**Background**

A maker of small electric motors needs a compact, low-inertia AC servo motor. It drives light, fast machine axes directly, without a gearbox. Machine builders want one cable to each axis and no homing after a power cut. The maker has its own press and winding lines but no hand winders. Each motor is finished by one person with ordinary tools.

**Goals**

- 0.46 N m continuous at standstill, 1.33 N m peak, 8000 rpm, 310 W at the shaft.
- Rotor inertia below 0.12 kg cm².
- Position known to 0.01 degree and over at least 3000 turns, also after the shaft has turned without power and without a battery.
- Power and position data through one M23 connector. At installation the cable can be led off to the front, the rear or either side.
- The position sensor can be replaced with hand tools.

**Constraints**

- 12,000 motors a year.
- Mounting: 55 mm square flange, 40 j6 pilot 2.5 mm high, four M5 screws on a 63 mm circle, driven from the motor's side.
- Shaft end: 9 k6, tip 20 mm from the mounting face, key 3 × 3 × 14, M3 centre thread.
- A 12 × 28 × 7 lip seal is an option. It must go in from the front without opening the motor.
- At most 135 mm long behind the mounting face without the connector, and 1.2 kg. Only the connector and its seat may stand outside the flange's square. With its cable plug, the connector stays within 80 mm of the shaft axis.
- Shaft load: 150 N radial at the middle of the shaft end, with 50 N axial either way. Bearing life at least 5000 h at this load and 8000 rpm.
- The existing drive runs on 480 V and can give 1 A continuous and 3 A peak.
- Cooled by still air up to 40 °C and by the metal machine part it is bolted to.
- Protection IP50 without the lip seal.

**Design reasoning**

## What the numbers ask for

At 8000 rpm (838 rad/s), 310 W is 0.37 N m. The full 0.46 N m is needed only at low speed. The 1 A drive limit calls for at least 0.46 N m/A, and the 480 V supply caps the winding's voltage at speed.

The 150 N load acts 24.5 mm ahead of the front bearing's middle, and the bearings are 57.5 mm apart. The front one carries 150 × 82 / 57.5 = 214 N, the rear one 64 N.

## Choices that set the layout

| Question | Chosen | Rejected, and why |
|---|---|---|
| Rotor diameter | 25.2 mm, 28 mm stack | 32 mm: the stack shrinks to 17 mm at equal gap shear, but inertia rises to about 0.15 kg cm² |
| Stator | twelve separate teeth, wound and then joined | one-piece ring: the winding needle must pass a 1.4 mm slot mouth and needs a lane, but finished coils stand only 0.9 mm apart |
| Poles | 8 | 10: 667 Hz in the iron at full speed instead of 533 Hz |
| Body | square with cut-back corners | round, 54 mm, to clear the M5 heads: 3 mm of wall outside the 48 mm bore, too little for M3 threads |
| Position sensor | optical multi-turn encoder, hub on the shaft | resolver with 14 bits: 0.022 degree, and no turn count |
| Encoder drive | taper and spring tether | shaft coupling about 16 mm long: 138 mm overall |
| Connector | swivelling elbow | straight receptacle: with its plug it passes 80 mm from the axis |

## Torque from a 25 mm rotor

Gap shear at 0.46 N m is 0.46 / (2π × 0.0126² × 0.028) = 16 kPa, moderate for a potted motor. Eight NdFeB magnets, 2.55 mm thick, sit on an eight-sided core under a 0.3 mm glass band. The running gap is 0.4 mm. At 8000 rpm each 3.2 g magnet pulls outward with 0.0032 × 0.011 × 838² = 25 N, which loads the band to about 4 MPa.

Each tooth carries 120 turns of 0.265 mm wire, with four coils in series per phase, in star. I estimate 0.57 N m/A and 35 V per 1000 rpm. That means 0.81 A continuous, about 2.5 A peak with saturation, and 280 V at 8000 rpm. With 90 turns the motor would need 1.08 A, more than the drive gives.

A phase has 40.8 m of wire, 0.0172 × 40.8 / 0.055 = 13 ohms. Loss at standstill is 3 × 0.81² × 13 = 26 W with a cold winding, and about 34 W at 100 °C, where copper has 1.31 times the resistance.

## Getting 34 W out

The case has about 0.03 m² of surface. At 10 W/m²K, air alone would let it rise by some 110 K, so the flange must carry heat into the machine. Epoxy fills the slots and winding heads. The aluminium housing is shrunk on the stator with 0.08 mm of interference. It loses 48 × 11.4e-6 × 80 = 0.04 mm of that at 100 °C and still grips.

Aluminium also settles the mass. The housing holds about 54 cm³; in steel the motor would weigh 1.33 kg.

## A stiff shaft that can still grow

The front bearing is a 6001 (12 × 28 × 8), held both ways by shoulder, shim and retaining rings. The rear 608 slides in its seat against a wave spring of 80 N. A rearward thrust of 50 N leaves 30 N of preload. A forward pull puts 130 N on the front bearing.

Its equivalent load is then 0.56 × 214 + 1.7 × 130 = 341 N. With a 5.4 kN rating, life is (5400 / 341)³ = 3970 million turns, or about 8300 h. A thin 12 × 21 × 5 bearing would last only a few hundred hours.

The shaft's weakest section under the radial load is the 8.7 mm relief at its shoulder: 150 × 10 / 64.6 = 23 MPa in bending. Even trebled by a sharp notch, 70 MPa is low against C45's 250 MPa or so in rotating bending. The lip seal's 28 mm seat ends 8 mm behind the mounting face, so the seal goes in ahead of the bearing.

## Reaching the mounting screws

The body's corners are cut back along its whole length. An 8.5 mm M5 head passes the rear plate with 0.2 mm to spare, and the round encoder cover stays inside that line. Round the stator, the housing's wall is thinnest in these channels, at 2.1 mm by the undercut.

## One cable, and an encoder that comes off

Three phase leads, earth and one data pair use six of the connector's nine places. The phase leads plug into a header on the winding's ring board. The earth lead is screwed to the rear bell, which must be free of paint there. The winding's thermistor reports through the encoder. The leads' run across the encoder's back is the slack that lets the cover be laid aside.

The encoder hub is drawn on a 1:10 taper by an M3 screw. An M4 thread through the hub takes a longer screw that pushes it off again. The tether stops the encoder body turning and gives to run-out.

## Pieces at 12,000 a year

| Piece | Material | Process and what it asks |
|---|---|---|
| Housing | aluminium 6063-T6 | extruded, bored, tapped; one section throughout |
| Front flange, rear bell, encoder cover | aluminium A380 | die-cast with draft; about 0.6 mm left on most machined faces |
| Stator and rotor sheets | electrical steel M400-50A | stamped, 56 a stack, locked together in the die |
| Tooth insulators | PBT-GF30 V0 | injection moulded, parted on the stack's face |
| Shaft | steel C45 | turned, milled, ground between centres |
| Balance rings | brass C260 | stamped; brass carries no flux |
| Ring board | FR4 | etched and routed |

Magnets, bearings, encoder, M23 receptacle, springs, seals, pins and screws are bought.

## Assembly and service

1. Cap, line and machine-wind each tooth. Close twelve round a mandrel, weld them, and solder on the board.
2. Shrink the housing on and pot the stator.
3. Build and balance the rotor, press on the rear bearing, and join the rotor to the flange and front bearing.
4. Fit the rear bell, then slide the rotor in from the front. The 22 mm rear bearing passes the 26 mm stator bore.
5. With the pre-wired cover beside the motor, connect earth and phases, then fit the encoder and close the cover. Steps 4 and 5 take one person and a 2.5 mm hex driver.

For service, the cover and encoder come off from the rear. The rotor then leaves forward with the flange.

## Check against the brief

| Target | Verdict |
|---|---|
| 0.46 N m continuous, 310 W | to be tested for temperature at 40 °C, on a plate whose size the buyer must give; 0.81 A of 1 A |
| 1.33 N m peak | to be tested; about 2.5 A of 3 A |
| 8000 rpm | to be tested; 280 V winding voltage from a 480 V supply |
| Inertia below 0.12 kg cm² | met by calculation, about 0.10: magnets 0.03, core 0.03, shaft and the rest 0.04 |
| Position | 4096 turns, but the encoder's order must still ask for counting without power or battery, and for 0.01 degree; 18 bits resolve 0.0014 degree, but accuracy is to be tested |
| One M23 connector, cable off four ways | met, the elbow turns through 325 degrees |
| Sensor replaceable | met, with hex keys and one M4 screw; the new encoder's angle to the rotor must then be stored |
| Mounting, shaft end, lip seal | met: flange 55, pilot 40 × 2.5, M5 holes on 63; shaft 9, tip at 20, key 3 × 3 × 14, M3; seal seat 28, open to the front. The pilot's j6 must go on its drawing |
| 135 mm long | met, 122 mm without the connector |
| 55 mm square behind the flange | nominally met, 54.9 mm at the rear plate; its drawing must cap it at 55 over paint; only the connector and its seat stand out, the seat by 0.3 mm |
| Connector within 80 mm | met to front and rear, about 69 mm with a 28 mm plug; missed to the sides, where √(69² + 40²) = 80 mm is used up at the mouth and the plug runs on. The buyer must still say whether only height counts; if not, the limit must be widened for plugs led off sideways |
| 1.2 kg | met, 1.05 kg estimated |
| Bearing life 5000 h | met by calculation, about 8300 h at the front; at the rear 0.56 × 64 + 1.7 × 80 = 172 N on 3.3 kN, about 14,700 h. Grease life at running heat is still to be worked out |
| IP50 | to be tested |

Four weak spots stay open:

- **Iron loss.** At 310 W and 8000 rpm, the hot copper takes about 22 W, which leaves some 12 W for iron at the standstill heat. Sheets of 0.5 mm may exceed that at 533 Hz. Work the loss out before ordering the die; above 12 W, the sheets must be 0.35 mm, 80 a stack instead of 56.
- **Front bearing seat.** Its 0.02 mm press grips only up to about 90 °C. Above that it relies on retaining compound. If the ring creeps in a hot test, the seat needs a steel sleeve.
- **Dust at the shaft.** Without the lip seal, only the bearing's shields keep dust out. If they fail the test, fit rubbing seals.
- **Cogging.** I expect about 2 % of the continuous torque each way, to be measured on the first sample; if higher, the magnets' crown must change.

design.py (build123d, millimetres) builds the pieces and their assembly, and ends with product, the parts list, where each made piece names the folder of its shop programs. Its other words: bodies: what moves as one, the first standing still; joins: how the copies of a body hold; joints: a tree, each at 0 in the pose drawn; holds_by: the pair that keeps a setting, or hand, or load; flexible: thin and springy; stops: copies that meet at the end of a range; cables: drawn only; order: each copy with the way it comes from, and how far; show: about six seconds of the product at work; stands: false if it is held, hung or bolted down; mounted: what a wall, door or bench holds; in_place: wound, tied or threaded where it sits; yearly: how many are made in a year; spec: the ratings, loads, sizes and flows of such a product; drives: what moves each axis; tools: tool points with their payload. Part 1 of 2:

FILE: design.py
"""Low-inertia AC servo motor: 55 mm flange, 0.46 N m, 8000 rpm, 12 teeth and 8 poles, single-cable multi-turn encoder."""
import math
from functools import cache

from build123d import *


# Round pieces are built about their own z, which runs along the shaft to the rear; their -x is the connector side.
# A station is a distance behind the mounting face.
STOCK = 0.6  # on cast faces that are machined
LEAD = 0.5  # lead-in chamfers

# Screws: all go in with medium threadlocker, at 0.9 N m
M3, M3_PITCH, M3_CLEAR = 3, 0.5, 3.4
M3_CORE = M3 - M3_PITCH
HEAD_D, HEAD_H, HEAD_KEY = 5.5, 3, 2.5
BODY_SCREW_L, COVER_SCREW_L, BASE_SCREW_L, SHORT_SCREW_L, HUB_SCREW_L = 12, 35, 8, 6, 16
FRONT_SCREW_R, FRONT_SCREW_ANGLES = 27, (60, 150, 210, 300)
BELL_SCREW_R, BELL_SCREW_ANGLES = 28.3, (30, 120, 240, 330)
INNER_SCREW_R = 20  # encoder and cover screws
COVER_SCREW_ANGLES, ENCODER_SCREW_ANGLES = (45, 135, 225, 315), (90, 270)
WASHER_D, WASHER_BORE, SEAL_WASHER_T, LOCK_WASHER_T = 6, 3.2, 0.5, 0.4
EARTH_R, EARTH_ANGLE, LUG_WAY = 17.2, 292.5, 55  # on the rear bell's floor

# Static seals
CORD, GROOVE_W, GROOVE_DEPTH, GROOVE_LAND = 1, 1.5, 0.8, 1.4
SPIGOT_L, SPIGOT_PLAY = 4.5, 0.03

FLANGE_W, FLANGE_T, FLANGE_CORNER, FLANGE_DRAFT = 55, 9, 5, 1.5
BOLT_CIRCLE, BOLT_HOLE = 63, 5.8
PILOT_D, PILOT_H = 40, 2.5
SEAL_SEAT_D, SEAL_SEAT_END, LIP_D = 28, 8, 24  # the optional lip seal, DIN 3760 12 x 28 x 7, starts 1 behind the shaft's shoulder
COUNTERBORE_D, COUNTERBORE_DEPTH = 5.8, 3.7
BOSS_D, BOSS_END, POCKET_D, POCKET_FLOOR, RELIEF_D = 34, 22, 43, 3.5, 4.4

# Bearings (bore, outside, width, ball) and their retaining rings
FRONT_BEARING, FRONT_BEARING_AT = (12, 28, 8, 4.8), 10.5
REAR_BEARING, REAR_BEARING_AT = (8, 22, 7, 4), 68.5
FRONT_BEARING_END, REAR_BEARING_END = FRONT_BEARING_AT + FRONT_BEARING[2], REAR_BEARING_AT + REAR_BEARING[2]
FRONT_SEAT_D = FRONT_BEARING[1] - 0.02  # N6, with retaining compound; the aluminium alone grips up to 90 C, and the bearing's C4 play takes the press
REAR_SEAT_D, CREEP_RING = REAR_BEARING[1] + 0.01, 21.5  # H6: the ring floats, and an O-ring of this bore keeps it from creeping
BORE_CLIP_D, BORE_CLIP_T = 29.4, 1.2  # DIN 472 28
SHAFT_CLIP_D, SHAFT_CLIP_T = 11.5, 1  # DIN 471 12
BORE_GROOVE_W, SHAFT_GROOVE_W = 1.3, 1.1
SHIM_T, FRONT_SHIM_BORE = 0.2, 22  # picked by gauge from 0.1 to 0.5: the front one leaves its ring no end play, the rear one sets the spring's height
BORE_CLIP_AT = FRONT_BEARING_END + SHIM_T
BORE_GROOVE_AT = BORE_CLIP_AT + BORE_CLIP_T - BORE_GROOVE_W
SPRING_BORE, SPRING_T = 16, 0.35
SPRING_FREE, SPRING_H, SPRING_SUNK, PRELOAD = 2.6, 1.8, 0.2, 80  # 100 N/mm; 30 N of preload are left at the rated thrust

# Housing: ribs on top and below
BODY_W, BODY_L = 54.5, 71
FLAT_HALF, CHANNEL = 17, 18
RIB_MID, VALLEY_AT, VALLEY_FLOOR, RIB_OUTER = 4, 7.75, 24.9, 11.5
FRONT_BORE, STATOR_BORE, EXTRUDED_BORE = 47, 48, 46
UNDERCUT_D, UNDERCUT_W, BODY_THREAD, BODY_DRILL = 48.4, 0.8, 8.5, 10.5
BELL_AT = FLANGE_T + BODY_L

# Stator
TEETH, SHEET, SHEETS, STACK_AT = 12, 0.5, 56, 31
STACK_L = SHEET * SHEETS
STACK_END = STACK_AT + STACK_L
STATOR_D, STATOR_ID = STATOR_BORE + 0.08, 26  # the housing goes on at 180 C with 0.1 of play, and still grips at 100 C
TOOTH_W, TIP_W, TIP_BACK, YOKE_AT, SLOT_CORNER = 3.4, 5.4, 14.3, 20.4, 0.3
RIDGE_R, RIDGE_AT, WELD_GROOVE_R = 0.5, 22.3, 0.5
LOCK_D, LOCK_H, LOCK_TIGHT, STATOR_LOCKS = 1, SHEET / 2, 0.02, [(22, -3.3), (22, 3.3)]  # half-sheared pegs, by which the die locks each sheet to the next
PEG_AT, PEG_HOLE, PEG_PLAY, PEG_L = 22.2, (1.2, 2.2), 0.1, 2.5  # locates an insulator on its stack
HALF_PITCH = 180 / TEETH
TOOTH_ANGLES = [(2 * k - 1) * HALF_PITCH for k in range(TEETH)]
LINER_T, LINER_OVER, FLAP_GAP, UNDER_FLAP_END, OVER_FLAP_END = 0.2, 3, 0.02, 18.6, 15  # the liner stands out of the stack at both ends; its flaps end at these radii
LINER_L, PLY = STACK_L + 2 * LINER_OVER, LINER_T + FLAP_GAP
BRIDGE_R, BRIDGE_WALL, GUIDE_H, INNER_GUIDE_H, GUIDE_IN, GUIDE_OUT, GUIDE_GAP, MOULD_DRAFT = 1, 1, 8, 6, 13.3, 23.1, 0.17, 0.5
BRIDGE_H = LINER_OVER + BRIDGE_R
COIL_IN, COIL_OUT, COIL_GAP = TIP_BACK + LINER_T + 0.1, YOKE_AT - LINER_T - 0.1, FLAP_GAP + 2 * PLY
PIN_D, PIN_R, PIN_ANGLE, PIN_FOOT, PIN_L, PIN_TIGHT = 1, 21.8, 7.5, 3.9, 6.6, 0.01
PIN_COLLAR_D, PIN_COLLAR_T, BARB_D, BARB_AT, BARB_L = 1.7, 0.6, 1.08, 0.6, 0.5
TERMINAL_W, TERMINAL_FLOOR = 2.2, 6
POTTING_ID, POTTING_FRONT, POTTING_REAR = 26.4, GUIDE_H + 0.5, PIN_FOOT + PIN_L + 1  # beyond the stack
BOARD_AT, BOARD_T, BOARD_D, BOARD_ID = STACK_END + GUIDE_H, 1.6, 46.6, 29
PIN_HOLE, HEADER_HOLE = 1.4, 1
SENSOR_D, SENSOR_L, SENSOR_R, SENSOR_ANGLE, SENSOR_HOLE = 1.8, 6, 17, 180, 2
SENSOR_AT = STACK_END + POTTING_REAR - SENSOR_L

# The winding's header and its plug, on the side away from the connector
HEADER_X, HEADER_PITCH, HEADER_H, HEADER_WALL, HEADER_PIN_D, HEADER_TAIL, HEADER_PIN_L = 17.2, 3.5, 14, 0.65, 0.8, 0.5, 6
POWER_PLUG_T, POWER_PLUG_W, POWER_PLUG_KEY, POWER_PLUG_IN, POWER_PLUG_OUT, LATCH_AT = 3.4, 10.4, 0.8, 9, 4, 1
HEADER_AT = BOARD_AT + BOARD_T
LEAD_D, DATA_LEAD_D, SENSOR_LEAD_D, LEAD_BEND = 1.3, 1, 0.8, 4.2

# Rotor: crowned magnets, glued on the core's flats between its ribs and banded
POLES, CORE_FLAT, CORE_BORE, RIB_H, RIB_CORNER, ROTOR_LOCK_R = 8, 9.7, 12, 0.6, 0.25, 7.9
MAGNET_D, MAGNET_W, MAGNET_CROWN, MAGNET_EDGE, GLUE_GAP = 24.6, 6.8, 7, 0.3, 0.05  # this width and crown keep cogging near 2 % of the rated torque
MAGNET_L, BAND_D = STACK_L - 0.5, 25.2
BALANCE_D, BALANCE_BORE, BALANCE_T = 24, CORE_BORE + 0.2, 2  # the rings slip over the knurl, and bear on the core, not on the magnets

PLATE_T, PLATE_PROUD, PLATE_DRAFT = 6, 0.2, 1.5
COVER_AT = BELL_AT + PLATE_T
ENCODER_AT = COVER_AT + SPIGOT_L
HUB_AT, HUB_D, HUB_ROOT_D, SPRING_LIP_D, SPRING_LIP_T = REAR_BEARING_AT - LEAD, 27.4, 28.4, 17, 2
SPRING_SEAT = REAR_BEARING_END + SHIM_T + SPRING_H
FLOOR_AT = SPRING_SEAT + SPRING_LIP_T
FLOOR_T, RING_ID, CHAMBER_D, POST_W, CHAMBER_DRAFT, EARTH_BOSS_H = 2.8, 44, 43, 5.6, 2, 3.2
WINDOW_IN, WINDOW_OUT, WINDOW_W = 14.5, 20.85, 14.4  # one for the header, one for the thermistor's plug
POST_THREAD, POST_DRILL = 7.7, 9.1

# Encoder: it rides on the shaft's taper, and a spring tether keeps its body from turning
ENCODER_D, ENCODER_L, ENCODER_RIM, ENCODER_BASE_D, ENCODER_BASE_AT = 36, 21, 1.5, 30, -3.3
TETHER_T, TETHER_AT, TETHER_ID, TETHER_LEG_R, EAR_W = 0.3, -4, 22, 16.2, 5.6
TAPER_D, TAPER_AT, TAPER_L, TAPER = 7.8, 83, 7, 1 / 10
ENCODER_SHAFT, HUB_MOUTH, HUB_SEAT, HUB_END, HUB_BORE, JACK_THREAD = 11, TAPER_AT + 0.5 - ENCODER_AT, 8.5, 19, 6.2, 4
SOCKET_L, SOCKET_H, PLUG_H, PLUG_L = 7, 4, 2.4, 7
DATA_SOCKET, SENSOR_SOCKET = ((1, 11), 180, 6.5), ((-4, -12.5), 0, 4)  # mouth, way in, plug's width

# Shaft, IEC 60072: 9 k6 x 20 with a key to DIN 6885 and a centre hole to DIN 332 DR M3
SHAFT_D, SHAFT_OUT, TIP_CHAMFER = 9, 20, 0.8
KEY_W, KEY_L, KEY_AT, KEYWAY_W, KEYWAY_DEPTH = 3, 14, -10, 2.98, 1.8  # P9
CENTRE_D, CENTRE_THREAD, CENTRE_DRILL = 4.6, 9, 12
FRONT_JOURNAL, REAR_JOURNAL = FRONT_BEARING[0] + 0.005, REAR_BEARING[0] + 0.005  # k5
SHOULDER_RELIEF_D = SHAFT_D - 0.3
COLLAR_D, CORE_SEAT, NECK_D = 15, CORE_BORE + 0.02, 11  # the core's seat has a light straight knurl
SHAFT_END = TAPER_AT + TAPER_L

# Encoder cover
COVER_D, COVER_L, COVER_DRAFT, COVER_EDGE = 50.5, 36, 0.8, 1.5
PAD_AT, PAD_W, PAD_CORNER, PAD_BLEND = 27.8, 33, 4, 3
COVER_BORE, COVER_ID, COVER_END_T, CORE_DRAFT = 47, 46.4, 2.2, 1.3
RECESS_D, RECESS_DEPTH, RECESS_FLOOR_T = WASHER_D + 0.3, HEAD_H + SEAL_WASHER_T + 0.2, 2.5
CABLE_HOLE, HOLE_DEPTH, PAD_THREAD, PAD_DRILL = 17, 9, 5.2, 6

# M23 angled receptacle: heights stand on the pad, along the swivel
CONNECTOR_AT, CONNECTOR_SCREWS = 100.5, 22.6
BASE_W, BASE_CORNER, BASE_T, CONE_D, CONE_TOP_D, CONE_H, SCALLOP_D = 28, 3, 3.6, 34, 29, 9.5, 6.4
COLLAR_OUT_D, COLLAR_H = 26.6, 12.6
SWIVEL_D, SWIVEL_FOOT, SWIVEL_BORE, BEAD_D, BEAD_AT, BEAD_T = 20, 4, 15.5, 21.4, 4.5, 1.5
SWIVEL_RANGE, LUG_ARC, LUG_H = (-230, 95), 15, 1.5
SWIVEL_SEAL, SWIVEL_SEAL_AT, BASE_SEAL, SEAL_CORD = 17, 9.5, 20, 1.5
ELBOW_NECK_D, BEND_H, BACK_H = 25.6, 27, 40.4
BARREL_D, BARREL_END, BACK_W, HOOD_W, HOOD_TOP, HOOD_EDGE, HOOD_AT, ELBOW_ROOM = 28, 21.3, 12, 17, 14.4, 3, 14.3, 17
SLEEVE_D, SLEEVE_NOSE_D, SLEEVE_BORE, SLEEVE_FOOT, THREAD_AT, THREAD_END, MOUTH = 23, 22, 19, 14, 26.2, 34.5, 40
SHELL_SCREW_D, SHELL_SCREW_L, SHELL_SCREW_UP, SHELL_HEAD_D, SHELL_HEAD_H = 2, 7, 10.5, 3.4, 1
MEDALLION_D, MEDALLION_AT, MEDALLION_DEPTH = 10.4, 0, 0.2
TONGUE_D, TONGUE_FOOT = 21, 14.7
INSERT_BACK, INSERT_FACE, CONTACT_FOOT, CONTACT_TIP = 9, 29, 13, 38.5  # each crimp lies 4 deep in a chamber of its own
CONTACT_R, POWER_ANGLES, DATA_ANGLES, SPARE_ANGLES = 5.5, (235, 180, 125, 290), (32, 0), (70, 330)  # U, V, W, earth: 3 of air round each phase, 6 to the data pair
POWER_CONTACT, DATA_CONTACT = (2, 3), (1, 1.8)  # pin, crimp barrel
CLIP_AT, CLIP_L, CLIP_W, CLIP_T, CLIP_SUNK = 16, 8, 1.8, 0.3, 0.15

AXIS_HEIGHT = MOUTH

# Labels: length, height, corner, station of the middle, offset upward
LABEL_T = 0.15
WARNING_LABEL, NUMBER_LABEL = (35.5, 19.5, 3.5, 46.2, 0), (12.7, 19, 1, 17, -1.5)
RATING_LABEL = (55, 26, 2, 44.5, 0)


# ---------------------------------------------------------------- sketches and patterns

def polar(r, angle):
    return r * math.cos(math.radians(angle)), r * math.sin(math.radians(angle))


def circle_of(r, angles):
    return [polar(r, a) for a in angles]


def slope(angle):
    return math.tan(math.radians(angle))


STANDING = (Align.CENTER, Align.CENTER, Align.MIN)
BOLT_HOLES = circle_of(BOLT_CIRCLE / 2, (45, 135, 225, 315))
FRONT_SCREWS = circle_of(FRONT_SCREW_R, FRONT_SCREW_ANGLES)
BELL_SCREWS = circle_of(BELL_SCREW_R, BELL_SCREW_ANGLES)
RELIEFS = circle_of(FRONT_SCREW_R + 0.5, BELL_SCREW_ANGLES)
COVER_SCREWS = circle_of(INNER_SCREW_R, COVER_SCREW_ANGLES)
ENCODER_SCREWS = circle_of(INNER_SCREW_R, ENCODER_SCREW_ANGLES)
EARTH_SCREW = polar(EARTH_R, EARTH_ANGLE)
BASE_SCREWS = [(i * CONNECTOR_SCREWS / 2, j * CONNECTOR_SCREWS / 2) for i in (-1, 1) for j in (-1, 1)]
PINS = circle_of(PIN_R, (-PIN_ANGLE, PIN_ANGLE))
HEADER_PINS = [(HEADER_X, k * HEADER_PITCH) for k in (-1, 0, 1)]
ROTOR_LOCKS = circle_of(ROTOR_LOCK_R, range(0, 360, 90))
POWER_PINS, DATA_PINS, SPARE_PINS = circle_of(CONTACT_R, POWER_ANGLES), circle_of(CONTACT_R, DATA_ANGLES), [(0, 0), *circle_of(CONTACT_R, SPARE_ANGLES)]


def outline(corners, plane=Plane.XY):
    """A polygon of (x, y) or (x, y, radius) corners."""
    with BuildSketch(plane) as sketch:
        Polygon(*[c[:2] for c in corners], align=None)
        for x, y, radius in (c for c in corners if len(c) > 2):
            fillet(sketch.vertices().sort_by_distance((x, y, 0))[0], radius)
    return sketch.sketch


def section(points):
    """Half a section of (diameter, z) or (diameter, z, radius) corners, to revolve about z."""
    return outline([(d / 2, *rest) for d, *rest in points], Plane.XZ)


def band(inside, outside, z0, z1):
    return section([(inside, z0), (outside, z0), (outside, z1), (inside, z1)])


def sector(inside, outside, start, arc, z=0):
    """A piece of a ring, from the angle start."""
    with BuildSketch(Plane.XY.offset(z)) as sketch:
        Circle(outside / 2)
        Circle(inside / 2, mode=Mode.SUBTRACT)
        Polygon((0, 0), *circle_of(outside, (start, start + arc / 2, start + arc)), align=None, mode=Mode.INTERSECT)
    return sketch.sketch


def mirrored(corners):
    """Corners on one side of x, and their images on the other."""
    return corners + [(x, -y, *rest) for x, y, *rest in reversed(corners) if y]


@cache
def tapped_hole(thread, drill):
    """An M3 hole from z = 0 downward, with a broken mouth and the drill's point."""
    with BuildPart() as hole:
        revolve(section([(0, 0), (M3 + 0.4, 0), (M3, -0.2), (M3, -thread), (M3_CORE, -thread), (M3_CORE, -drill),
                         (0, -drill - M3_CORE / 2 * slope(20))]), Axis.Z)
    return hole.part


def facing_front(z):
    return Location((0, 0, z), (180, 0, 0))


def seal_groove(d, z):
    """An O-ring groove in a spigot, from z onward."""
    return band(d - 2 * GROOVE_DEPTH, d + 1, z, z + GROOVE_W)


def body_corners(grow=0):
    half = BODY_W / 2 + grow
    quarter = [(half, FLAT_HALF + grow, 1.5), (CHANNEL + grow, CHANNEL + grow, 3), (FLAT_HALF + grow, half, 1.5),
               (RIB_OUTER, half, 1.5), (VALLEY_AT, VALLEY_FLOOR + grow, 3), (RIB_MID, half, 1.5)]
    return mirrored(quarter + [(-x, y, r) for x, y, r in reversed(quarter)])


# ---------------------------------------------------------------- front flange

FLANGE_SPIGOT_D = FRONT_BORE - SPIGOT_PLAY
FLANGE_SPIGOT_END = FLANGE_T + SPIGOT_L
FLANGE_GROOVE_AT = FLANGE_T + GROOVE_LAND
FLANGE_REACH = 76  # the facing cuts start outside the corners
FLANGE_FRONT = [(PILOT_D - 2 * LEAD, -PILOT_H), (PILOT_D, LEAD - PILOT_H), (PILOT_D, 0), (FLANGE_REACH, 0)]
FLANGE_REAR = [(FLANGE_SPIGOT_D - 2 * LEAD, FLANGE_SPIGOT_END), (FLANGE_SPIGOT_D, FLANGE_SPIGOT_END - LEAD), (FLANGE_SPIGOT_D, FLANGE_T), (FLANGE_REACH, FLANGE_T)]
SEAL_SEAT = [(SEAL_SEAT_D + 2 * LEAD, -PILOT_H), (SEAL_SEAT_D, LEAD - PILOT_H), (SEAL_SEAT_D, SEAL_SEAT_END), (LIP_D, SEAL_SEAT_END)]
FRONT_SEAT = [(FRONT_BEARING[1] + 2 * 0.3, BOSS_END), (FRONT_SEAT_D, BOSS_END - 0.3), (FRONT_SEAT_D, FRONT_BEARING_AT), (LIP_D, FRONT_BEARING_AT), (LIP_D, SEAL_SEAT_END)]


@cache
def flange_casting():
    """As it leaves the die, which parts at the plate's rear face."""
    back, face, nose = FLANGE_T + STOCK, -STOCK, -PILOT_H - STOCK
    spigot, boss = FLANGE_SPIGOT_END + STOCK, BOSS_END + STOCK
    lip = (SEAL_SEAT_END + FRONT_BEARING_AT) / 2
    with BuildPart() as casting:
        with BuildSketch(Plane.XY.offset(back)):
            RectangleRounded(FLANGE_W, FLANGE_W, FLANGE_CORNER)
        extrude(amount=face - back, taper=FLANGE_DRAFT)
        pilot, ring = PILOT_D / 2 + STOCK, FRONT_BORE / 2 + STOCK
        revolve(outline([(0, nose), (pilot - 0.2, nose), (pilot, face, 0.6), (pilot + 0.9, face), (ring + 0.9, back), (ring, back, 0.6), (ring - 0.2, spigot),
                         (BOSS_D / 2 + 1, spigot), (BOSS_D / 2 + 1, boss), (0, boss)], Plane.XZ), Axis.Z)
        # The thick corners are cored from behind, under the housing's ribs
        with Locations(RELIEFS), Locations((0, 0, POCKET_FLOOR)):
            Cone(RELIEF_D / 2 - 0.35, RELIEF_D / 2, back - POCKET_FLOOR, align=STANDING, mode=Mode.SUBTRACT)
        # Pocket between the bearing boss and the spigot
        revolve(outline([(BOSS_D / 2 - 0.3, boss), (BOSS_D / 2 + 0.5, POCKET_FLOOR, 1), (POCKET_D / 2 - 0.6, POCKET_FLOOR, 1), (POCKET_D / 2, spigot), (POCKET_D / 2, boss)], Plane.XZ),
                Axis.Z, mode=Mode.SUBTRACT)
        # Cored seats
        revolve(section([(0, nose), (SEAL_SEAT_D - 0.6, nose), (SEAL_SEAT_D - 1.5, SEAL_SEAT_END - STOCK, 0.6), (LIP_D - 0.8, SEAL_SEAT_END - STOCK), (LIP_D - 1.1, lip),
                         (LIP_D - 0.8, FRONT_BEARING_AT + STOCK), (FRONT_BEARING[1] - 1.6, FRONT_BEARING_AT + STOCK, 0.6), (FRONT_BEARING[1] - 0.6, boss), (0, boss)]), Axis.Z, mode=Mode.SUBTRACT)
        with BuildSketch(Plane.XY.offset(face)):
            with Locations(BOLT_HOLES):
                Circle(BOLT_HOLE / 2 - 0.3)
        extrude(amount=back - face, taper=3, mode=Mode.SUBTRACT)
        with BuildSketch(Plane.XY.offset(face)):
            with Locations(FRONT_SCREWS):
                Circle(COUNTERBORE_D / 2 - 0.3)
        extrude(amount=COUNTERBORE_DEPTH, taper=4, mode=Mode.SUBTRACT)
    return casting.part


def make_front_flange():
    with BuildPart() as flange:
        add(flange_casting())
        clear = -PILOT_H - 1
        revolve(section([(0, clear), (0, -PILOT_H), *FLANGE_FRONT, (FLANGE_REACH, clear)]), Axis.Z, mode=Mode.SUBTRACT)
        revolve(section([(POCKET_D - 2, FLANGE_SPIGOT_END), *FLANGE_REAR, (FLANGE_REACH, BOSS_END + 1), (0, BOSS_END + 1), (0, BOSS_END), (POCKET_D - 2, BOSS_END)]), Axis.Z, mode=Mode.SUBTRACT)
        revolve(section([(0, -PILOT_H), *SEAL_SEAT, *FRONT_SEAT[-2::-1], (0, BOSS_END)]), Axis.Z, mode=Mode.SUBTRACT)
        revolve(band(LIP_D, BORE_CLIP_D, BORE_GROOVE_AT, BORE_GROOVE_AT + BORE_GROOVE_W), Axis.Z, mode=Mode.SUBTRACT)
        revolve(seal_groove(FRONT_BORE, FLANGE_GROOVE_AT), Axis.Z, mode=Mode.SUBTRACT)
        with Locations(BOLT_HOLES):
            Hole(BOLT_HOLE / 2)
        with Locations(FRONT_SCREWS), Locations(facing_front(0)):
            CounterBoreHole(M3_CLEAR / 2, COUNTERBORE_D / 2, COUNTERBORE_DEPTH)
    return flange.part


# ---------------------------------------------------------------- housing (z = 0 at its front end)

STATOR_SHOULDER = STACK_AT - FLANGE_T
HOUSING_BORE = [(STATOR_BORE + 2 * LEAD, BODY_L), (STATOR_BORE, BODY_L - 1), (STATOR_BORE, STATOR_SHOULDER), (FRONT_BORE, STATOR_SHOULDER), (FRONT_BORE, 1), (FRONT_BORE + 2 * LEAD, 0)]


def make_housing():
    with BuildPart() as housing:
        extrude(outline(body_corners()), BODY_L, dir=(0, 0, 1))
        revolve(section([(0, BODY_L), *HOUSING_BORE, (0, 0)]), Axis.Z, mode=Mode.SUBTRACT)
        revolve(band(FRONT_BORE, UNDERCUT_D, STATOR_SHOULDER, STATOR_SHOULDER + UNDERCUT_W), Axis.Z, mode=Mode.SUBTRACT)
        with Locations(FRONT_SCREWS), Locations(facing_front(0)):
            add(tapped_hole(BODY_THREAD, BODY_DRILL), mode=Mode.SUBTRACT)
        with Locations(BELL_SCREWS), Locations((0, 0, BODY_L)):
            add(tapped_hole(BODY_THREAD, BODY_DRILL), mode=Mode.SUBTRACT)
    return housing.part


# ---------------------------------------------------------------- rear bell (z = 0 where it meets the housing)

BELL_SPIGOT_D, COVER_SPIGOT_D = STATOR_BORE - SPIGOT_PLAY, COVER_BORE - SPIGOT_PLAY
HUB_Z, SPRING_Z, FLOOR_Z, ENCODER_Z = HUB_AT - BELL_AT, SPRING_SEAT - BELL_AT, FLOOR_AT - BELL_AT, ENCODER_AT - BELL_AT
BELL_GROOVE_Z, COVER_GROOVE_Z = -GROOVE_LAND - GROOVE_W, PLATE_T + GROOVE_LAND
CREEP_GROOVE_Z, CREEP_GROOVE_D = REAR_BEARING_AT + (REAR_BEARING[2] - GROOVE_W) / 2 - BELL_AT, REAR_BEARING[1] + 2 * GROOVE_DEPTH
BELL_REACH = 68
BELL_FRONT = [(BELL_SPIGOT_D - 2 * LEAD, -SPIGOT_L), (BELL_SPIGOT_D, LEAD - SPIGOT_L), (BELL_SPIGOT_D, 0), (BELL_REACH, 0)]
BELL_REAR = [(COVER_SPIGOT_D - 2 * LEAD, ENCODER_Z), (COVER_SPIGOT_D, ENCODER_Z - LEAD), (COVER_SPIGOT_D, PLATE_T), (BELL_REACH, PLATE_T)]
REAR_SEAT = [(REAR_BEARING[1] + 2 * LEAD, HUB_Z), (REAR_SEAT_D, HUB_Z + LEAD), (REAR_SEAT_D, SPRING_Z), (SPRING_LIP_D, SPRING_Z), (SPRING_LIP_D, FLOOR_Z)]
BELL_FACED_D = RING_ID - 1  # the spigot's end is faced in to here
EARTH_THREAD = FLOOR_T + EARTH_BOSS_H + 1.5  # right through


def bell_chamber():
    """The room under the encoder; six posts along its wall take the screws."""
    top = ENCODER_Z + STOCK
    with BuildPart() as chamber:
        for z in (top, FLOOR_Z):
            lean = (top - z) * slope(CHAMBER_DRAFT)
            with BuildSketch(Plane.XY.offset(z)) as plan:
                Circle(CHAMBER_D / 2 - lean)
                with Locations(COVER_SCREWS + ENCODER_SCREWS):
                    Circle(POST_W / 2 + lean, mode=Mode.SUBTRACT)
                fillet([v for v in plan.vertices() if math.hypot(v.X, v.Y) > CHAMBER_D / 2 - lean - 0.01 and abs(v.Y) > 1], 1.6 - lean)
        loft(ruled=True)
        fillet(chamber.faces().sort_by(Axis.Z)[0].edges(), 0.7)
    return chamber.part


def window():
    """Narrowest in the middle of the floor, where the die's halves meet."""
    with BuildPart() as way:
        with BuildSketch(Plane.XY.offset(FLOOR_Z - FLOOR_T / 2)) as plan:
            Circle(WINDOW_OUT)
            with Locations((WINDOW_IN, 0)):
                Rectangle(WINDOW_OUT, WINDOW_W, align=(Align.MIN, Align.CENTER), mode=Mode.INTERSECT)
            fillet(plan.vertices().filter_by(lambda v: abs(v.Y) > 1), 1)
        extrude(amount=FLOOR_T / 2 + 1, both=True, taper=-3)
    return way.part


@cache
def bell_casting():
    """As it leaves the die, which parts at the plate's front face."""
    front, back, rim, top, nose, under = -STOCK, PLATE_T + STOCK, -SPIGOT_L - STOCK, ENCODER_Z + STOCK, HUB_Z - STOCK, FLOOR_Z - FLOOR_T
    with BuildPart() as casting:
        loft([outline(body_corners(PLATE_PROUD - z * slope(PLATE_DRAFT)), Plane.XY.offset(z)) for z in (front, back)], ruled=True)
        ring, spigot = STATOR_BORE / 2 + STOCK, COVER_BORE / 2 + STOCK
        revolve(outline([(0, nose), (HUB_D / 2, nose), (HUB_ROOT_D / 2, under, 0.8), (RING_ID / 2 - 0.2, under, 0.6), (RING_ID / 2, rim), (ring - 0.2, rim), (ring, front, 0.6), (ring + 0.9, front),
                         (spigot + 0.9, back), (spigot, back, 0.6), (spigot - 0.2, top), (0, top)], Plane.XZ), Axis.Z)
        # Boss of the earth screw, tied to the hub
        with BuildSketch(Plane.XY.offset(under)):
            with Locations(polar(EARTH_R - POST_W / 2, EARTH_ANGLE)):
                SlotCenterToCenter(POST_W, 2 * M3 + 0.4, rotation=EARTH_ANGLE)
        extrude(amount=-EARTH_BOSS_H, taper=3)
        add(bell_chamber(), mode=Mode.SUBTRACT)
        with PolarLocations(0, 2):
            add(window(), mode=Mode.SUBTRACT)
        # Cored bearing seat
        revolve(section([(0, nose), (REAR_BEARING[1] - 0.6, nose), (REAR_BEARING[1] - 1.6, SPRING_Z - STOCK, 0.8), (SPRING_LIP_D - 0.8, SPRING_Z - STOCK), (SPRING_LIP_D - 1.2, FLOOR_Z), (0, FLOOR_Z)]),
                Axis.Z, mode=Mode.SUBTRACT)
    return casting.part


def make_rear_bell():
    with BuildPart() as bell:
        add(bell_casting())
        revolve(section([(BELL_FACED_D, -SPIGOT_L), *BELL_FRONT, (BELL_REACH, HUB_Z - 1), (0, HUB_Z - 1), (0, HUB_Z), (BELL_FACED_D, HUB_Z)]), Axis.Z, mode=Mode.SUBTRACT)
        revolve(section([(0, ENCODER_Z), *BELL_REAR, (BELL_REACH, ENCODER_Z + 1), (0, ENCODER_Z + 1)]), Axis.Z, mode=Mode.SUBTRACT)
        revolve(section([(0, HUB_Z), *REAR_SEAT, (0, FLOOR_Z)]), Axis.Z, mode=Mode.SUBTRACT)
        revolve(band(SPRING_LIP_D, CREEP_GROOVE_D, CREEP_GROOVE_Z, CREEP_GROOVE_Z + GROOVE_W), Axis.Z, mode=Mode.SUBTRACT)
        revolve(seal_groove(STATOR_BORE, BELL_GROOVE_Z), Axis.Z, mode=Mode.SUBTRACT)
        revolve(seal_groove(COVER_BORE, COVER_GROOVE_Z), Axis.Z, mode=Mode.SUBTRACT)
        with Locations(BELL_SCREWS):
            Hole(M3_CLEAR / 2)
        with Locations(COVER_SCREWS + ENCODER_SCREWS), Locations((0, 0, ENCODER_Z)):
            add(tapped_hole(POST_THREAD, POST_DRILL), mode=Mode.SUBTRACT)
        with Locations((*EARTH_SCREW, FLOOR_Z)):
            add(tapped_hole(EARTH_THREAD, EARTH_THREAD + 1), mode=Mode.SUBTRACT)
    return bell.part


# ---------------------------------------------------------------- encoder cover (z = 0 at its mouth)

COVER_BORE_L = SPIGOT_L + TETHER_T + HEAD_H + 0.5  # past the tether's ears and screws
COVER_MOUTH = [(COVER_BORE + 2 * 0.3, 0), (COVER_BORE, 0.8), (COVER_BORE, COVER_BORE_L), (COVER_ID - 1, COVER_BORE_L + 0.8)]
RECESS_Z, CONNECTOR_Z = COVER_L - RECESS_DEPTH, CONNECTOR_AT - COVER_AT
PAD = Plane((-PAD_AT, 0, CONNECTOR_Z), x_dir=(0, 0, 1), z_dir=(-1, 0, 0))


@cache
def cover_room():
    floor = COVER_L - COVER_END_T
    with BuildPart() as room:
        revolve(outline([(0, -STOCK), (COVER_ID / 2, -STOCK), (COVER_ID / 2 - floor * slope(CORE_DRAFT), floor, 1), (0, floor)], Plane.XZ), Axis.Z)
    return room.part


def cable_way(length):
    """The tapered hole in the pad, as its slide forms it."""
    with BuildPart() as way:
        with Locations(PAD.offset(-HOLE_DEPTH)):
            Cone(CABLE_HOLE / 2 - HOLE_DEPTH * slope(3), CABLE_HOLE / 2 + length * slope(3), HOLE_DEPTH + length, align=STANDING)
    return way.part


@cache
def cover_casting():
    """As it leaves the die, which parts at the mouth."""
    floor, reach = COVER_L - COVER_END_T, PAD_AT + 0.8
    with BuildPart() as casting:
        with BuildSketch(Plane.XY.offset(-STOCK)) as plan:
            Circle(COVER_D / 2)
            with Locations((-reach / 2, 0)):
                RectangleRounded(reach, PAD_W, PAD_CORNER)
            fillet([v for v in plan.vertices() if abs(math.hypot(v.X, v.Y) - COVER_D / 2) < 0.01 and v.X < 0], PAD_BLEND)
        extrude(amount=COVER_L + STOCK, taper=COVER_DRAFT)
        fillet(casting.faces().sort_by(Axis.Z)[-1].edges(), COVER_EDGE)
        add([cover_room(), cable_way(2)], mode=Mode.SUBTRACT)
        # Sunk seats of the four cover screws
        with BuildSketch(Plane.XY.offset(floor + 0.3)):
            with Locations(COVER_SCREWS):
                Circle(RECESS_D / 2 + 1.7)
        extrude(amount=RECESS_Z - RECESS_FLOOR_T - floor - 0.3, taper=4)
        with Locations(COVER_SCREWS), Locations((0, 0, RECESS_Z)):
            Cone(RECESS_D / 2, RECESS_D / 2 + 0.25, RECESS_DEPTH, align=STANDING, mode=Mode.SUBTRACT)
            Cone(M3_CLEAR / 2, M3_CLEAR / 2 + 0.15, RECESS_FLOOR_T, align=(Align.CENTER, Align.CENTER, Align.MAX), mode=Mode.SUBTRACT)
    return casting.part


def make_encoder_cover():
    with BuildPart() as cover:
        add(cover_casting())
        split(bisect_by=Plane.XY, keep=Keep.TOP)
        split(bisect_by=PAD, keep=Keep.BOTTOM)
        revolve(section([(0, 0), *COVER_MOUTH, (0, COVER_MOUTH[-1][1])]), Axis.Z, mode=Mode.SUBTRACT)
        with Locations(PAD):
            Cone(CABLE_HOLE / 2 - LEAD, CABLE_HOLE / 2 + LEAD, 2 * LEAD, align=(Align.CENTER, Align.CENTER, Align.MAX), mode=Mode.SUBTRACT)
            with Locations(BASE_SCREWS):
                add(tapped_hole(PAD_THREAD, PAD_DRILL), mode=Mode.SUBTRACT)
    return cover.part


# ---------------------------------------------------------------- rotor

CORE_SEAT_AT, CORE_SEAT_END = STACK_AT - BALANCE_T, STACK_END + BALANCE_T
SHAFT_GROOVE_AT = FRONT_BEARING_AT - SHAFT_GROOVE_W


def shaft_front(stock=0):
    """From the tip to the collar; stock is left for grinding."""
    end, journal = SHAFT_D + stock, FRONT_JOURNAL + stock
    return [(end - 2 * TIP_CHAMFER, -SHAFT_OUT), (end, TIP_CHAMFER - SHAFT_OUT), (end, 0), (journal - 2 * LEAD, 0), (journal, LEAD),
            (journal, FRONT_BEARING_END), (COLLAR_D - 0.6, FRONT_BEARING_END), (COLLAR_D, FRONT_BEARING_END + 0.3)]


def taper_d(station):
    return TAPER_D - (station - TAPER_AT) * TAPER


def shaft_rear(stock=0):
    """From the encoder's taper to the collar; the bearing passes freely up to its journal."""
    journal, tip = REAR_JOURNAL + stock, SHAFT_END - 0.3
    return [(taper_d(tip) + stock - 0.6, SHAFT_END), (taper_d(tip) + stock, tip), (TAPER_D + stock, TAPER_AT), (TAPER_D + stock, REAR_BEARING_END + 1), (journal, REAR_BEARING_END + LEAD),
            (journal, REAR_BEARING_AT), (NECK_D - 0.6, REAR_BEARING_AT), (NECK_D, REAR_BEARING_AT - 0.3),
            (NECK_D, CORE_SEAT_END + 1.5), (CORE_SEAT, CORE_SEAT_END), (CORE_SEAT, CORE_SEAT_AT), (COLLAR_D - 0.6, CORE_SEAT_AT), (COLLAR_D, CORE_SEAT_AT - 0.3)]


def make_shaft():
    with BuildPart() as shaft:
        revolve(section([(0, -SHAFT_OUT), *shaft_front(), *shaft_rear()[::-1], (0, SHAFT_END)]), Axis.Z)
        revolve(band(SHAFT_CLIP_D, COLLAR_D, SHAFT_GROOVE_AT, FRONT_BEARING_AT), Axis.Z, mode=Mode.SUBTRACT)
        revolve(band(SHOULDER_RELIEF_D, COLLAR_D, -SHAFT_GROOVE_W, 0), Axis.Z, mode=Mode.SUBTRACT)
        with Locations(facing_front(-SHAFT_OUT), Pos(0, 0, SHAFT_END)):
            add(tapped_hole(CENTRE_THREAD, CENTRE_DRILL), mode=Mode.SUBTRACT)
            Cone(0, CENTRE_D / 2, CENTRE_D / 2 / slope(30), align=(Align.CENTER, Align.CENTER, Align.MAX), mode=Mode.SUBTRACT)
        with BuildSketch(Plane.YZ.offset(SHAFT_D / 2 - KEYWAY_DEPTH)):
            with Locations((0, KEY_AT)):
                SlotOverall(KEY_L, KEYWAY_W, rotation=90)
        extrude(amount=KEY_W, mode=Mode.SUBTRACT)
    return shaft.part


def make_key():
    with BuildPart() as key:
        with BuildSketch(Plane.YZ):
            SlotOverall(KEY_L, KEY_W, rotation=90)
        extrude(amount=KEY_W)
    return key.part


def locked_sheet(plan, locks):
    """Pits below and pegs above."""
    with BuildPart() as sheet:
        extrude(plan, SHEET, dir=(0, 0, 1))
        with Locations(locks):
            Cylinder(LOCK_D / 2, LOCK_H, align=STANDING, mode=Mode.SUBTRACT)
        with Locations(locks), Locations((0, 0, SHEET)):
            Cylinder((LOCK_D + LOCK_TIGHT) / 2, LOCK_H, align=STANDING)
    return sheet.part


def end_sheet(plan, locks):
    """Once a stack the die pierces the locks right through, which parts it from the next stack."""
    with BuildPart() as sheet:
        extrude(plan, SHEET, dir=(0, 0, 1))
        with Locations(locks):
            Hole(LOCK_D / 2)
    return sheet.part


@cache
def rotor_plan():
    with BuildSketch() as plan:
        RegularPolygon(CORE_FLAT + RIB_H, POLES, major_radius=False, rotation=180 / POLES)
        with PolarLocations(CORE_FLAT, POLES):  # a pocket for each magnet
            Rectangle(2 * RIB_H, MAGNET_W + 2 * GLUE_GAP, align=(Align.MIN, Align.CENTER), mode=Mode.SUBTRACT)
        fillet(plan.vertices(), RIB_CORNER)
        Circle(CORE_BORE / 2, mode=Mode.SUBTRACT)
    return plan.sketch


def make_rotor_lamination():
    return locked_sheet(rotor_plan(), ROTOR_LOCKS)


def make_rotor_end_lamination():
    return end_sheet(rotor_plan(), ROTOR_LOCKS)


@cache
def magnet_plan():
    with BuildSketch() as plan:
        with Locations((CORE_FLAT + GLUE_GAP, 0)):
            Rectangle(MAGNET_D, MAGNET_W, align=(Align.MIN, Align.CENTER))
        with Locations((MAGNET_D / 2 - MAGNET_CROWN, 0)):
            Circle(MAGNET_CROWN, mode=Mode.INTERSECT)
        fillet(plan.vertices().group_by(Axis.X)[0], MAGNET_EDGE)
    return plan.sketch


def make_magnet():
    with BuildPart() as magnet:
        extrude(magnet_plan(), MAGNET_L, dir=(0, 0, 1))
    return magnet.part


def make_balance_ring():
    with BuildPart() as ring:
        revolve(band(BALANCE_BORE, BALANCE_D, 0, BALANCE_T), Axis.Z)
    return ring.part


def make_rotor_band():
    """Turned round after curing; its resin fills the valleys between the crowns."""
    with BuildPart() as tape:
        revolve(band(BALANCE_D, BAND_D, 0, STACK_L + 2 * BALANCE_T), Axis.Z)
        revolve(band(BALANCE_D - 1, BAND_D - 0.2, BALANCE_T, BALANCE_T + STACK_L), Axis.Z)
        with BuildSketch(Plane.XY.offset(BALANCE_T)):
            with PolarLocations(0, POLES):
                add(magnet_plan())
        extrude(amount=STACK_L, mode=Mode.SUBTRACT)
    return tape.part


# ---------------------------------------------------------------- stator (a tooth points along x)

def slot_edge(x, gap):
    """How far across, at x, a line lies that keeps this gap to the middle of the slot."""
    return x * slope(HALF_PITCH) - gap / math.cos(math.radians(HALF_PITCH))


FLANK = TOOTH_W / 2 + LINER_T
OUTER_GUIDE = mirrored([(YOKE_AT, slot_edge(YOKE_AT, GUIDE_GAP)), (20.9, slot_edge(20.9, GUIDE_GAP)), (22.6, 4.6), (GUIDE_OUT, 2)])  # clear of the next tooth's ridge
INNER_GUIDE = mirrored([(GUIDE_IN, slot_edge(GUIDE_IN, GUIDE_GAP)), (TIP_BACK, slot_edge(TIP_BACK, GUIDE_GAP))])


@cache
def stator_plan():
    with BuildSketch() as plan:
        add(outline(mirrored([(STATOR_ID / 2 - 1, TIP_W / 2), (TIP_BACK, TIP_W / 2, SLOT_CORNER), (TIP_BACK, TOOTH_W / 2, SLOT_CORNER), (YOKE_AT, TOOTH_W / 2, SLOT_CORNER),
                              (YOKE_AT, slot_edge(YOKE_AT, 0)), polar(STATOR_D / 2 + 2, HALF_PITCH)])))
        Circle(STATOR_D / 2, mode=Mode.INTERSECT)
        Circle(STATOR_ID / 2, mode=Mode.SUBTRACT)
        with Locations(polar(RIDGE_AT, HALF_PITCH)):  # ridge and groove key it to its neighbours
            Circle(RIDGE_R)
        with Locations(polar(RIDGE_AT, -HALF_PITCH)):
            Circle(RIDGE_R + 0.02, mode=Mode.SUBTRACT)
        with Locations(circle_of(STATOR_D / 2, (-HALF_PITCH, HALF_PITCH))):  # the seam's bead stays under the ring's outside
            Circle(WELD_GROOVE_R, mode=Mode.SUBTRACT)
        with Locations((PEG_AT, 0)):
            SlotOverall(*PEG_HOLE[::-1], rotation=90, mode=Mode.SUBTRACT)
    return plan.sketch


def make_stator_lamination():
    return locked_sheet(stator_plan(), STATOR_LOCKS)


def make_stator_end_lamination():
    return end_sheet(stator_plan(), STATOR_LOCKS)


def make_tooth_insulator():
    """One end cap: z = 0 lies on the stack. The liners lap its bridge and both guides."""
    foot, shoulder, span = TOOTH_W / 2, TOOTH_W / 2 - BRIDGE_H * slope(MOULD_DRAFT), YOKE_AT - TIP_BACK
    with BuildPart() as cap:
        extrude(outline([(-foot, 0), (foot, 0), (shoulder, BRIDGE_H, BRIDGE_R), (-shoulder, BRIDGE_H, BRIDGE_R)], Plane.YZ.offset(TIP_BACK - 0.5)), span + 1, dir=(1, 0, 0))
        extrude(outline(OUTER_GUIDE[::-1]), GUIDE_H, dir=(0, 0, 1), taper=MOULD_DRAFT + 0.1)
        extrude(outline(INNER_GUIDE[::-1]), INNER_GUIDE_H, dir=(0, 0, 1), taper=MOULD_DRAFT + 0.1)
        # The bridge is cored from below
        with BuildSketch():
            with Locations((TIP_BACK + span / 2, 0)):
                SlotOverall(span, TOOTH_W - 2 * BRIDGE_WALL)
        extrude(amount=BRIDGE_H - BRIDGE_WALL, taper=2 * MOULD_DRAFT, mode=Mode.SUBTRACT)
        with BuildSketch():
            with Locations((PEG_AT, 0)):
                SlotOverall(PEG_HOLE[1] - PEG_PLAY, PEG_HOLE[0] - PEG_PLAY, rotation=90)
        extrude(amount=-PEG_L, taper=4 * MOULD_DRAFT)
        # Terminal pockets
        with BuildSketch(Plane.XY.offset(GUIDE_H)):
            with Locations(PINS):
                Rectangle(5, TERMINAL_W)
        extrude(amount=TERMINAL_FLOOR - GUIDE_H, taper=2, mode=Mode.SUBTRACT)
        with BuildSketch(Plane.XY.offset(PIN_FOOT)):
            with Locations(PINS):
                Circle((PIN_D - PIN_TIGHT) / 2)
        extrude(amount=GUIDE_H, mode=Mode.SUBTRACT)
    return cap.part


def liner_corners(inset):
    """One face of a slot liner, inset from its outside: the under flap's end, four folds, the over flap's end."""
    tip, yoke, flank, under, over = TIP_BACK + inset, YOKE_AT - inset, TOOTH_W / 2 + inset, FLAP_GAP + PLY + inset, FLAP_GAP + inset
    ends = [tuple(Vector(r, -gap).rotate(Axis.Z, HALF_PITCH))[:2] for r, gap in ((UNDER_FLAP_END, under), (OVER_FLAP_END, over))]
    folds = [(tip, slot_edge(tip, under)), (tip, flank), (yoke, flank), (yoke, slot_edge(yoke, over))]
    return [ends[0], *[(*fold, 2 * LINER_T - inset) for fold in folds], ends[1]]


def make_slot_liner():
    """One unbroken sleeve round a coil's side, about the stack's middle: its flaps stand open for winding, and then close over each other to part the phases."""
    with BuildPart() as liner:
        extrude(outline(liner_corners(0) + liner_corners(LINER_T)[::-1]), LINER_L / 2, both=True)
    return liner.part


def coil_section(x, build):
    """A turn round the insulated tooth, about the stack's middle."""
    with BuildSketch(Plane.YZ.offset(x)) as sketch:
        RectangleRounded(2 * (FLANK + build), STACK_L + 2 * (BRIDGE_H + build), BRIDGE_R + build)
    return sketch.sketch


def coil_room(inside, outside):
    with BuildPart() as room:
        loft([coil_section(x, slot_edge(x, COIL_GAP) - FLANK) for x in (inside, outside)], ruled=True)
    return room.part


def make_coil():
    ledge = STACK_L / 2 + TERMINAL_FLOOR
    with BuildPart() as coil:
        add(coil_room(COIL_IN, COIL_OUT))
        extrude(coil_section(COIL_IN, 0), COIL_OUT - COIL_IN, dir=(1, 0, 0), mode=Mode.SUBTRACT)
        with BuildSketch(Plane.XY.offset(ledge)):
            with Locations(PINS):
                Rectangle(2, 0.3, align=(Align.MAX, Align.CENTER))
        extrude(amount=0.3)
        with Locations(PINS), Locations((0, 0, ledge + 0.7)):
            Cylinder(PIN_D / 2 + 0.3, 1.4)
            Cylinder(PIN_D / 2, 1.4, mode=Mode.SUBTRACT)
    return coil.part


def make_terminal_pin():
    """A barb holds it in the insulator while the tooth is wound; its collar lies under the board."""
    with BuildPart() as pin:
        Cylinder(PIN_D / 2, PIN_L, align=STANDING)
        chamfer(pin.edges().filter_by(GeomType.CIRCLE), 0.2)
        with Locations((0, 0, BARB_AT)):
            Cone(PIN_D / 2, BARB_D / 2, BARB_L, align=STANDING)
        with Locations((0, 0, GUIDE_H - PIN_FOOT - PIN_COLLAR_T)):
            Cylinder(PIN_COLLAR_D / 2, PIN_COLLAR_T, align=STANDING)
    return pin.part


def make_potting():
    """Resin, drawn in under vacuum: it fills the slots up to the liners, and covers both winding heads, the board and the header's foot; z = 0 in the stack's middle."""
    half, teeth = STACK_L / 2, (0, TEETH, TOOTH_ANGLES[0])
    under, over, tips, top = half + GUIDE_H, half + GUIDE_H + BOARD_T, half + PIN_FOOT + PIN_L, half + POTTING_REAR
    with BuildPart() as tooth:
        add(coil_room(TIP_BACK - 0.1, YOKE_AT + 0.1))
        extrude(outline(OUTER_GUIDE), half + GUIDE_H, both=True)
        extrude(outline(INNER_GUIDE), half + INNER_GUIDE_H, both=True)
        with Locations((GUIDE_OUT, 0)):  # the insulators' gate marks
            Box(0.5, 2.2, STACK_L + 2.6)
    with BuildPart() as resin:
        revolve(section([(POTTING_ID, -half - POTTING_FRONT), (FRONT_BORE, -half - POTTING_FRONT), (FRONT_BORE, -half), (YOKE_AT + TIP_BACK, -half), (YOKE_AT + TIP_BACK, half), (STATOR_BORE, half),
                         (STATOR_BORE, top), (BOARD_ID, top), (BOARD_ID, over), (BOARD_D, over), (BOARD_D, under), (POTTING_ID, under)]), Axis.Z)
        with BuildSketch():  # the wrapped coil sides
            RegularPolygon(YOKE_AT, TEETH, major_radius=False)
            RegularPolygon(TIP_BACK, TEETH, major_radius=False, mode=Mode.SUBTRACT)
        extrude(amount=LINER_L / 2, both=True, mode=Mode.SUBTRACT)
        with PolarLocations(*teeth):
            add(tooth.part, mode=Mode.SUBTRACT)
            with Locations((TIP_BACK, 0)):
                Box(4, TIP_W, STACK_L, mode=Mode.SUBTRACT)
            with Locations(PINS), Locations((0, 0, over)):
                Cylinder(PIN_D / 2, tips - over, align=STANDING, mode=Mode.SUBTRACT)
        extrude(header_plan(HEADER_WALL, over), HEADER_H, dir=(0, 0, 1), mode=Mode.SUBTRACT)
        with Locations(HEADER_PINS), Locations((0, 0, under - HEADER_TAIL)):
            Cylinder(HEADER_PIN_D / 2, HEADER_TAIL, align=STANDING, mode=Mode.SUBTRACT)
        with Locations((*polar(SENSOR_R, SENSOR_ANGLE), top - SENSOR_L)):
            Cylinder(SENSOR_D / 2, SENSOR_L, align=STANDING, mode=Mode.SUBTRACT)
    return resin.part


def make_connection_board():
    with BuildPart() as board:
        with BuildSketch():
            Circle(BOARD_D / 2)
            Circle(BOARD_ID / 2, mode=Mode.SUBTRACT)
            with PolarLocations(0, TEETH, TOOTH_ANGLES[0]), Locations(PINS):
                Circle(PIN_HOLE / 2, mode=Mode.SUBTRACT)
            with Locations(HEADER_PINS):
                Circle(HEADER_HOLE / 2, mode=Mode.SUBTRACT)
            with Locations(polar(SENSOR_R, SENSOR_ANGLE)):
                Circle(SENSOR_HOLE / 2, mode=Mode.SUBTRACT)
        extrude(amount=BOARD_T)
    return board.part

def header_plan(grow, z=0):
    """The power plug's outline, grown; its two cut corners are its key."""
    inner, outer, half, key = HEADER_X - POWER_PLUG_T / 2 - grow, HEADER_X + POWER_PLUG_T / 2 + grow, POWER_PLUG_W / 2 + grow, POWER_PLUG_KEY + grow / 2
    return outline(mirrored([(inner, half), (outer - key, half), (outer, half - key)]), Plane.XY.offset(z))


def make_power_header():
    """z = 0 on the board; it reaches through the rear bell's floor."""
    floor = HEADER_H - POWER_PLUG_IN
    with BuildPart() as header:
        extrude(header_plan(HEADER_WALL), HEADER_H, dir=(0, 0, 1))
        extrude(header_plan(0.05, floor), POWER_PLUG_IN, dir=(0, 0, 1), mode=Mode.SUBTRACT)
        loft([header_plan(0.05, HEADER_H - 0.3), header_plan(0.35, HEADER_H)], mode=Mode.SUBTRACT)
        with Locations((HEADER_X - POWER_PLUG_T / 2, 0, HEADER_H - LATCH_AT)):  # latch window
            Box(2, 2, 2, align=(Align.CENTER, Align.CENTER, Align.MAX), mode=Mode.SUBTRACT)
        with Locations(HEADER_PINS), Locations((0, 0, -BOARD_T - HEADER_TAIL)):
            Cylinder(HEADER_PIN_D / 2, BOARD_T + HEADER_TAIL + floor + HEADER_PIN_L, align=STANDING)
    return header.part


def make_power_plug():
    """z = 0 at the header's mouth."""
    inner, catch = HEADER_X - POWER_PLUG_T / 2, -LATCH_AT - 0.05
    with BuildPart() as plug:
        extrude(header_plan(0, -POWER_PLUG_IN), POWER_PLUG_IN + POWER_PLUG_OUT, dir=(0, 0, 1))
        extrude(outline([(inner, catch), (inner - 0.45, catch), (inner, catch - 1.75)], Plane.XZ), 0.9, both=True)
        with Locations(HEADER_PINS), Locations((0, 0, -POWER_PLUG_IN)):
            Cylinder(HEADER_PIN_D / 2, HEADER_PIN_L + 0.5, align=STANDING, mode=Mode.SUBTRACT)
    return plug.part


def make_thermistor():
    with BuildPart() as bead:
        Cylinder(SENSOR_D / 2, SENSOR_L, align=STANDING)
        fillet(bead.edges().sort_by(Axis.Z)[0], 0.6)
    return bead.part


# ---------------------------------------------------------------- encoder (z = 0 on the rear bell's face)

HUB_COLLAR_D, HUB_COLLAR = ENCODER_SHAFT + 4, (2, 5)


def socket_place(socket):
    return Pos(*socket[0], ENCODER_L + SOCKET_H / 2) * Rot(0, 0, socket[1])


def make_encoder_body():
    bore, race = ENCODER_SHAFT + 0.1, HUB_COLLAR_D + 0.1
    with BuildPart() as body:
        revolve(section([(bore, ENCODER_BASE_AT), (ENCODER_BASE_D, ENCODER_BASE_AT), (ENCODER_BASE_D, ENCODER_RIM), (ENCODER_D - 1, ENCODER_RIM), (ENCODER_D, ENCODER_RIM + 0.5), (ENCODER_D, 9),
                         (ENCODER_D - 0.6, 9), (ENCODER_D - 1, ENCODER_L - 1), (ENCODER_D - 3, ENCODER_L), (HUB_BORE + 0.4, ENCODER_L), (HUB_BORE + 0.4, HUB_END + 0.5), (bore, HUB_END + 0.5),
                         (bore, HUB_COLLAR[1] + 0.05), (race, HUB_COLLAR[1] + 0.05), (race, HUB_COLLAR[0] - 0.05), (bore, HUB_COLLAR[0] - 0.05)]), Axis.Z)
        # The tether is riveted to two pads, square to its ears
        with BuildSketch(Plane.XY.offset(TETHER_AT)):
            with PolarLocations((TETHER_ID + ENCODER_BASE_D) / 4, 2, ENCODER_SCREW_ANGLES[0] + 90):
                Circle(1.8)
        extrude(amount=ENCODER_BASE_AT - TETHER_AT)
        with Locations(ENCODER_SCREWS):  # room for the screws and their driver
            Hole(HEAD_D / 2 + 0.5)
        # Sockets for supply and data, and for the winding sensor, each with a latch window
        for socket in (DATA_SOCKET, SENSOR_SOCKET):
            with Locations(socket_place(socket)):
                Box(SOCKET_L, socket[2] + 1.6, SOCKET_H, align=(Align.MIN, Align.CENTER, Align.CENTER))
                Box(SOCKET_L - 2, socket[2] + 0.1, PLUG_H + 0.1, align=(Align.MIN, Align.CENTER, Align.CENTER), mode=Mode.SUBTRACT)
                with Locations((2.5, 0, SOCKET_H / 2)):
                    Box(2, 2, 2, mode=Mode.SUBTRACT)
    return body.part


def make_encoder_hub():
    """The central screw draws it on the taper; an M4 screw in the thread that runs right through the web pushes it off again."""
    web = SHAFT_END + 1 - ENCODER_AT
    mouth, throat = taper_d(ENCODER_AT + HUB_MOUTH + 0.3), taper_d(ENCODER_AT + web)
    with BuildPart() as hub:
        revolve(section([(mouth + 0.6, HUB_MOUTH), (ENCODER_SHAFT, HUB_MOUTH), (ENCODER_SHAFT, HUB_COLLAR[0]), (HUB_COLLAR_D, HUB_COLLAR[0]), (HUB_COLLAR_D, HUB_COLLAR[1]), (ENCODER_SHAFT, HUB_COLLAR[1]),
                         (ENCODER_SHAFT, HUB_END), (HUB_BORE, HUB_END), (HUB_BORE, HUB_SEAT), (JACK_THREAD, HUB_SEAT), (JACK_THREAD, web), (throat, web),
                         (mouth, HUB_MOUTH + 0.3)]), Axis.Z)
    return hub.part


def make_encoder_tether():
    """Stiff about the shaft; its ring and legs give to the shaft's run-out and growth."""
    foot = TETHER_AT - TETHER_T
    with BuildPart() as tether:
        with BuildSketch(Plane.XY.offset(foot)):
            Circle(ENCODER_BASE_D / 2)
            Rectangle(2 * TETHER_LEG_R, EAR_W, rotation=ENCODER_SCREW_ANGLES[0])
            Circle(TETHER_ID / 2, mode=Mode.SUBTRACT)
        extrude(amount=TETHER_T)
        with BuildSketch(Plane.XY.offset(foot)):
            with PolarLocations(TETHER_LEG_R, 2, ENCODER_SCREW_ANGLES[0]):
                Rectangle(TETHER_T, EAR_W, align=(Align.MAX, Align.CENTER))
        extrude(amount=TETHER_T - foot)
        with BuildSketch():
            with PolarLocations(INNER_SCREW_R, 2, ENCODER_SCREW_ANGLES[0]):
                Rectangle(INNER_SCREW_R - TETHER_LEG_R, EAR_W, align=(Align.MAX, Align.CENTER))
                Circle(EAR_W / 2)
                Circle(M3_CLEAR / 2, mode=Mode.SUBTRACT)
        extrude(amount=TETHER_T)
    return tether.part


def make_plug(width):
    """x = 0 at the socket's mouth; the latch on its back is also its key."""
    with BuildPart() as plug:
        with Locations((SOCKET_L - 2, 0)):
            Box(PLUG_L, width, PLUG_H, align=(Align.MAX, Align.CENTER, Align.CENTER))
        extrude(outline([(1.55, PLUG_H / 2), (3.3, PLUG_H / 2), (1.55, PLUG_H / 2 + 0.45)], Plane.XZ), 0.9, both=True)
    return plug.part


# ---------------------------------------------------------------- connector (z = 0 on the pad; the mouth looks along -y)

MITRE = Plane((0, 0, BEND_H), x_dir=(1, 0, 0), z_dir=(0, -1, 1))
MOUTH_WAY = Plane((0, 0, BEND_H), x_dir=(1, 0, 0), z_dir=(0, -1, 0))
SHELL_SEAT = BACK_H - SHELL_HEAD_H - 0.1
STOP_ARC = 360 - LUG_ARC - SWIVEL_RANGE[1] + SWIVEL_RANGE[0]
